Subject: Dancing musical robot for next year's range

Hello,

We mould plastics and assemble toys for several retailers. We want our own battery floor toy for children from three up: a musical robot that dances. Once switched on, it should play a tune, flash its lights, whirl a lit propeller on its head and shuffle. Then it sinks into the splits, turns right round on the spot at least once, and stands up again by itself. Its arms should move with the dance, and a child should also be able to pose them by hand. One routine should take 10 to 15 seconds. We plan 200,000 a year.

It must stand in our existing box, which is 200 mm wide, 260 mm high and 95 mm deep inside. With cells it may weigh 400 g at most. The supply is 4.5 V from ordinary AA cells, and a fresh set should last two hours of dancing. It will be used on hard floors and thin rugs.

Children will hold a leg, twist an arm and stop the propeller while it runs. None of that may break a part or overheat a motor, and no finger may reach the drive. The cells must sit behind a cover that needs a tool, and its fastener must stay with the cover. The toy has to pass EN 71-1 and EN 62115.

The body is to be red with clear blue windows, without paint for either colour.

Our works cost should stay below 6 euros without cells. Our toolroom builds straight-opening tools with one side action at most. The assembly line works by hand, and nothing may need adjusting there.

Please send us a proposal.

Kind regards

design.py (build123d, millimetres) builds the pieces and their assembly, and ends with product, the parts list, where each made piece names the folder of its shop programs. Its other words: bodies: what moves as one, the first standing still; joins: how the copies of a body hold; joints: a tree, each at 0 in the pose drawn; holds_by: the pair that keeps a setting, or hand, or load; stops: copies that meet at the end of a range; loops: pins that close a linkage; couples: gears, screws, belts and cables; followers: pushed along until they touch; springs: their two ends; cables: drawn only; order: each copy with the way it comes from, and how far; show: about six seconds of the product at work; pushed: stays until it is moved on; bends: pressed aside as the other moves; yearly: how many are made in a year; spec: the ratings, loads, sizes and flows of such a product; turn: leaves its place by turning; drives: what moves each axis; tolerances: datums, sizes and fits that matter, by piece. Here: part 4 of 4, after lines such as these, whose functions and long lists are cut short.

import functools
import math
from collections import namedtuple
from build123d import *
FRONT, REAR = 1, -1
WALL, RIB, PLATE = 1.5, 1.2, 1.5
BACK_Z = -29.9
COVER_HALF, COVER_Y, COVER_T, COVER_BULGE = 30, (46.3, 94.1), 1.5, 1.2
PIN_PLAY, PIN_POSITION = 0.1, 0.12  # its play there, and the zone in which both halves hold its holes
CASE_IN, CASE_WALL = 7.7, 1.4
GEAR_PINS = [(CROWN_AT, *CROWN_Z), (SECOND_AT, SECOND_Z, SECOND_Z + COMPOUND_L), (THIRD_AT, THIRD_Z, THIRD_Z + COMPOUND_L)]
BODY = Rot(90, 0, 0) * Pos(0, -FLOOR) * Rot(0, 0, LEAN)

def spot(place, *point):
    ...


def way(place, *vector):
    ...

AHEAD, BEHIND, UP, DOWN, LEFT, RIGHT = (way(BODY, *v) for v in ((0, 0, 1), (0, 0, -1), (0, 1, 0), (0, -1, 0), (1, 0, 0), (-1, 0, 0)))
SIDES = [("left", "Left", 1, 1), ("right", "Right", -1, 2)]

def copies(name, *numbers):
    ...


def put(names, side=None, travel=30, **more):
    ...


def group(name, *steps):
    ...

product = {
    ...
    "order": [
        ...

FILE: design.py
        group("gearbox", put("Gearbox rear-1"), put(copies("Gear pin", 1, 2, 3), AHEAD, 15), put("Compound gear-1", AHEAD, 20), put("Crown gear-1", AHEAD, 20), put("@output shaft", AHEAD), put("Compound gear-2", AHEAD, 20),
              put("@spin shaft", AHEAD, 15), put("@motor 1", AHEAD, 20), put("Output gear-1", AHEAD, 20), put("Gearbox front-1", AHEAD, 25), put(copies("Gearbox screw", 1, 2, 3, 4), BEHIND, 20),
              put("Left rocker-1", AHEAD, 15), put("Right rocker-1", AHEAD, 15), put("Cam wheel-1", AHEAD, 15), put("Linkage cover-1", AHEAD, 15), put(copies("Rocker screw", 1, 2), AHEAD, 20), put("Chest board-1", AHEAD, 10), put("Cam screw-1", AHEAD, 15)),
        *(group(f"contact {k}", put(plate), put(f"Cell spring-{k}", side, 8)) for k, plate, side in ((1, "Bridge contact-1", RIGHT), (2, "Bridge contact-2", LEFT), (3, "End contact-1", RIGHT))),
        group("back", put("Torso rear-1"), *(put(part, BEHIND, 20) for part in ("@contact 1", "@contact 2", "@contact 3", "End contact-2")), put(["Switch body-1", "Switch knob-1"], AHEAD, 35), put(copies("Switch screw", 1, 2), AHEAD)),
        group("chest", put("Torso front-1"), put("Chest lens-1", BEHIND, 40)),
        group("cover", put("Battery cover-1"), put("Cover screw-1", BEHIND, 15), put("Cover clip-1", RIGHT, 6)),
        # All is built onto the back's own posts and plugged in; the chest closes it against no spring, and comes off alone for service.
        put("@back"), *(put(f"@{side} leg", AHEAD, 40) for side, *_ in SIDES), put("@gearbox", AHEAD, 40), put(copies("Mount screw", 1, 2), AHEAD, 35),
        *(put(f"@{side} {part}", AHEAD, 30) for part in ("crank", "arm") for side, *_ in SIDES),
        put("@head", AHEAD, 60), put("@chest", AHEAD, 40), put(copies("Torso screw", 1, 2, 3, 4), BEHIND, 35),
        put("Pedestal-1", DOWN, 15), put("Pedestal spring-1", DOWN, 15), put("Spring seat-1", DOWN, 10), {"put": ["Pedestal clip-1"], "path": [way(BODY, -6, 0, 0), way(BODY, 0, -10, 0)]}, put("Pedestal pad-1", DOWN, 10),
        *(put(cell, BEHIND, 20) for cell in copies("Cell", 1, 2, 3)),
        # The captive screw is backed out while the cover swings in, and driven home last
        {"put": ["@cover"], "turn": {"at": spot(BODY, 0, COVER_Y[1], BACK_Z + 1), "axis": LEFT, "angle": 14}, "path": [way(BODY, 0, -2.4, -0.6), way(BODY, 0, 0, -15)]},
    ],
    # One turn of the cam: it rises, shuffles, sinks into the splits, lands level, turns on its pedestal with feet and arms up, and sets its heels down again.
    "show": [{"light": True, "seconds": 0.3}, {"move": {"cam": -360, "propeller": 3960}, "seconds": 6, "steady": True}],
    "tolerances": {f"Gearbox {half}": {"features": [{"at": [*at, side * (CASE_IN + PLATE / 2)], "position": PIN_POSITION} for at, _, _ in GEAR_PINS]}
                   for half, side in (("front", FRONT), ("rear", REAR))},
    "spec": {"grams": 320, "volts": 4.5, "run_hours": 2},  # the mass, with cells, is an estimate
}
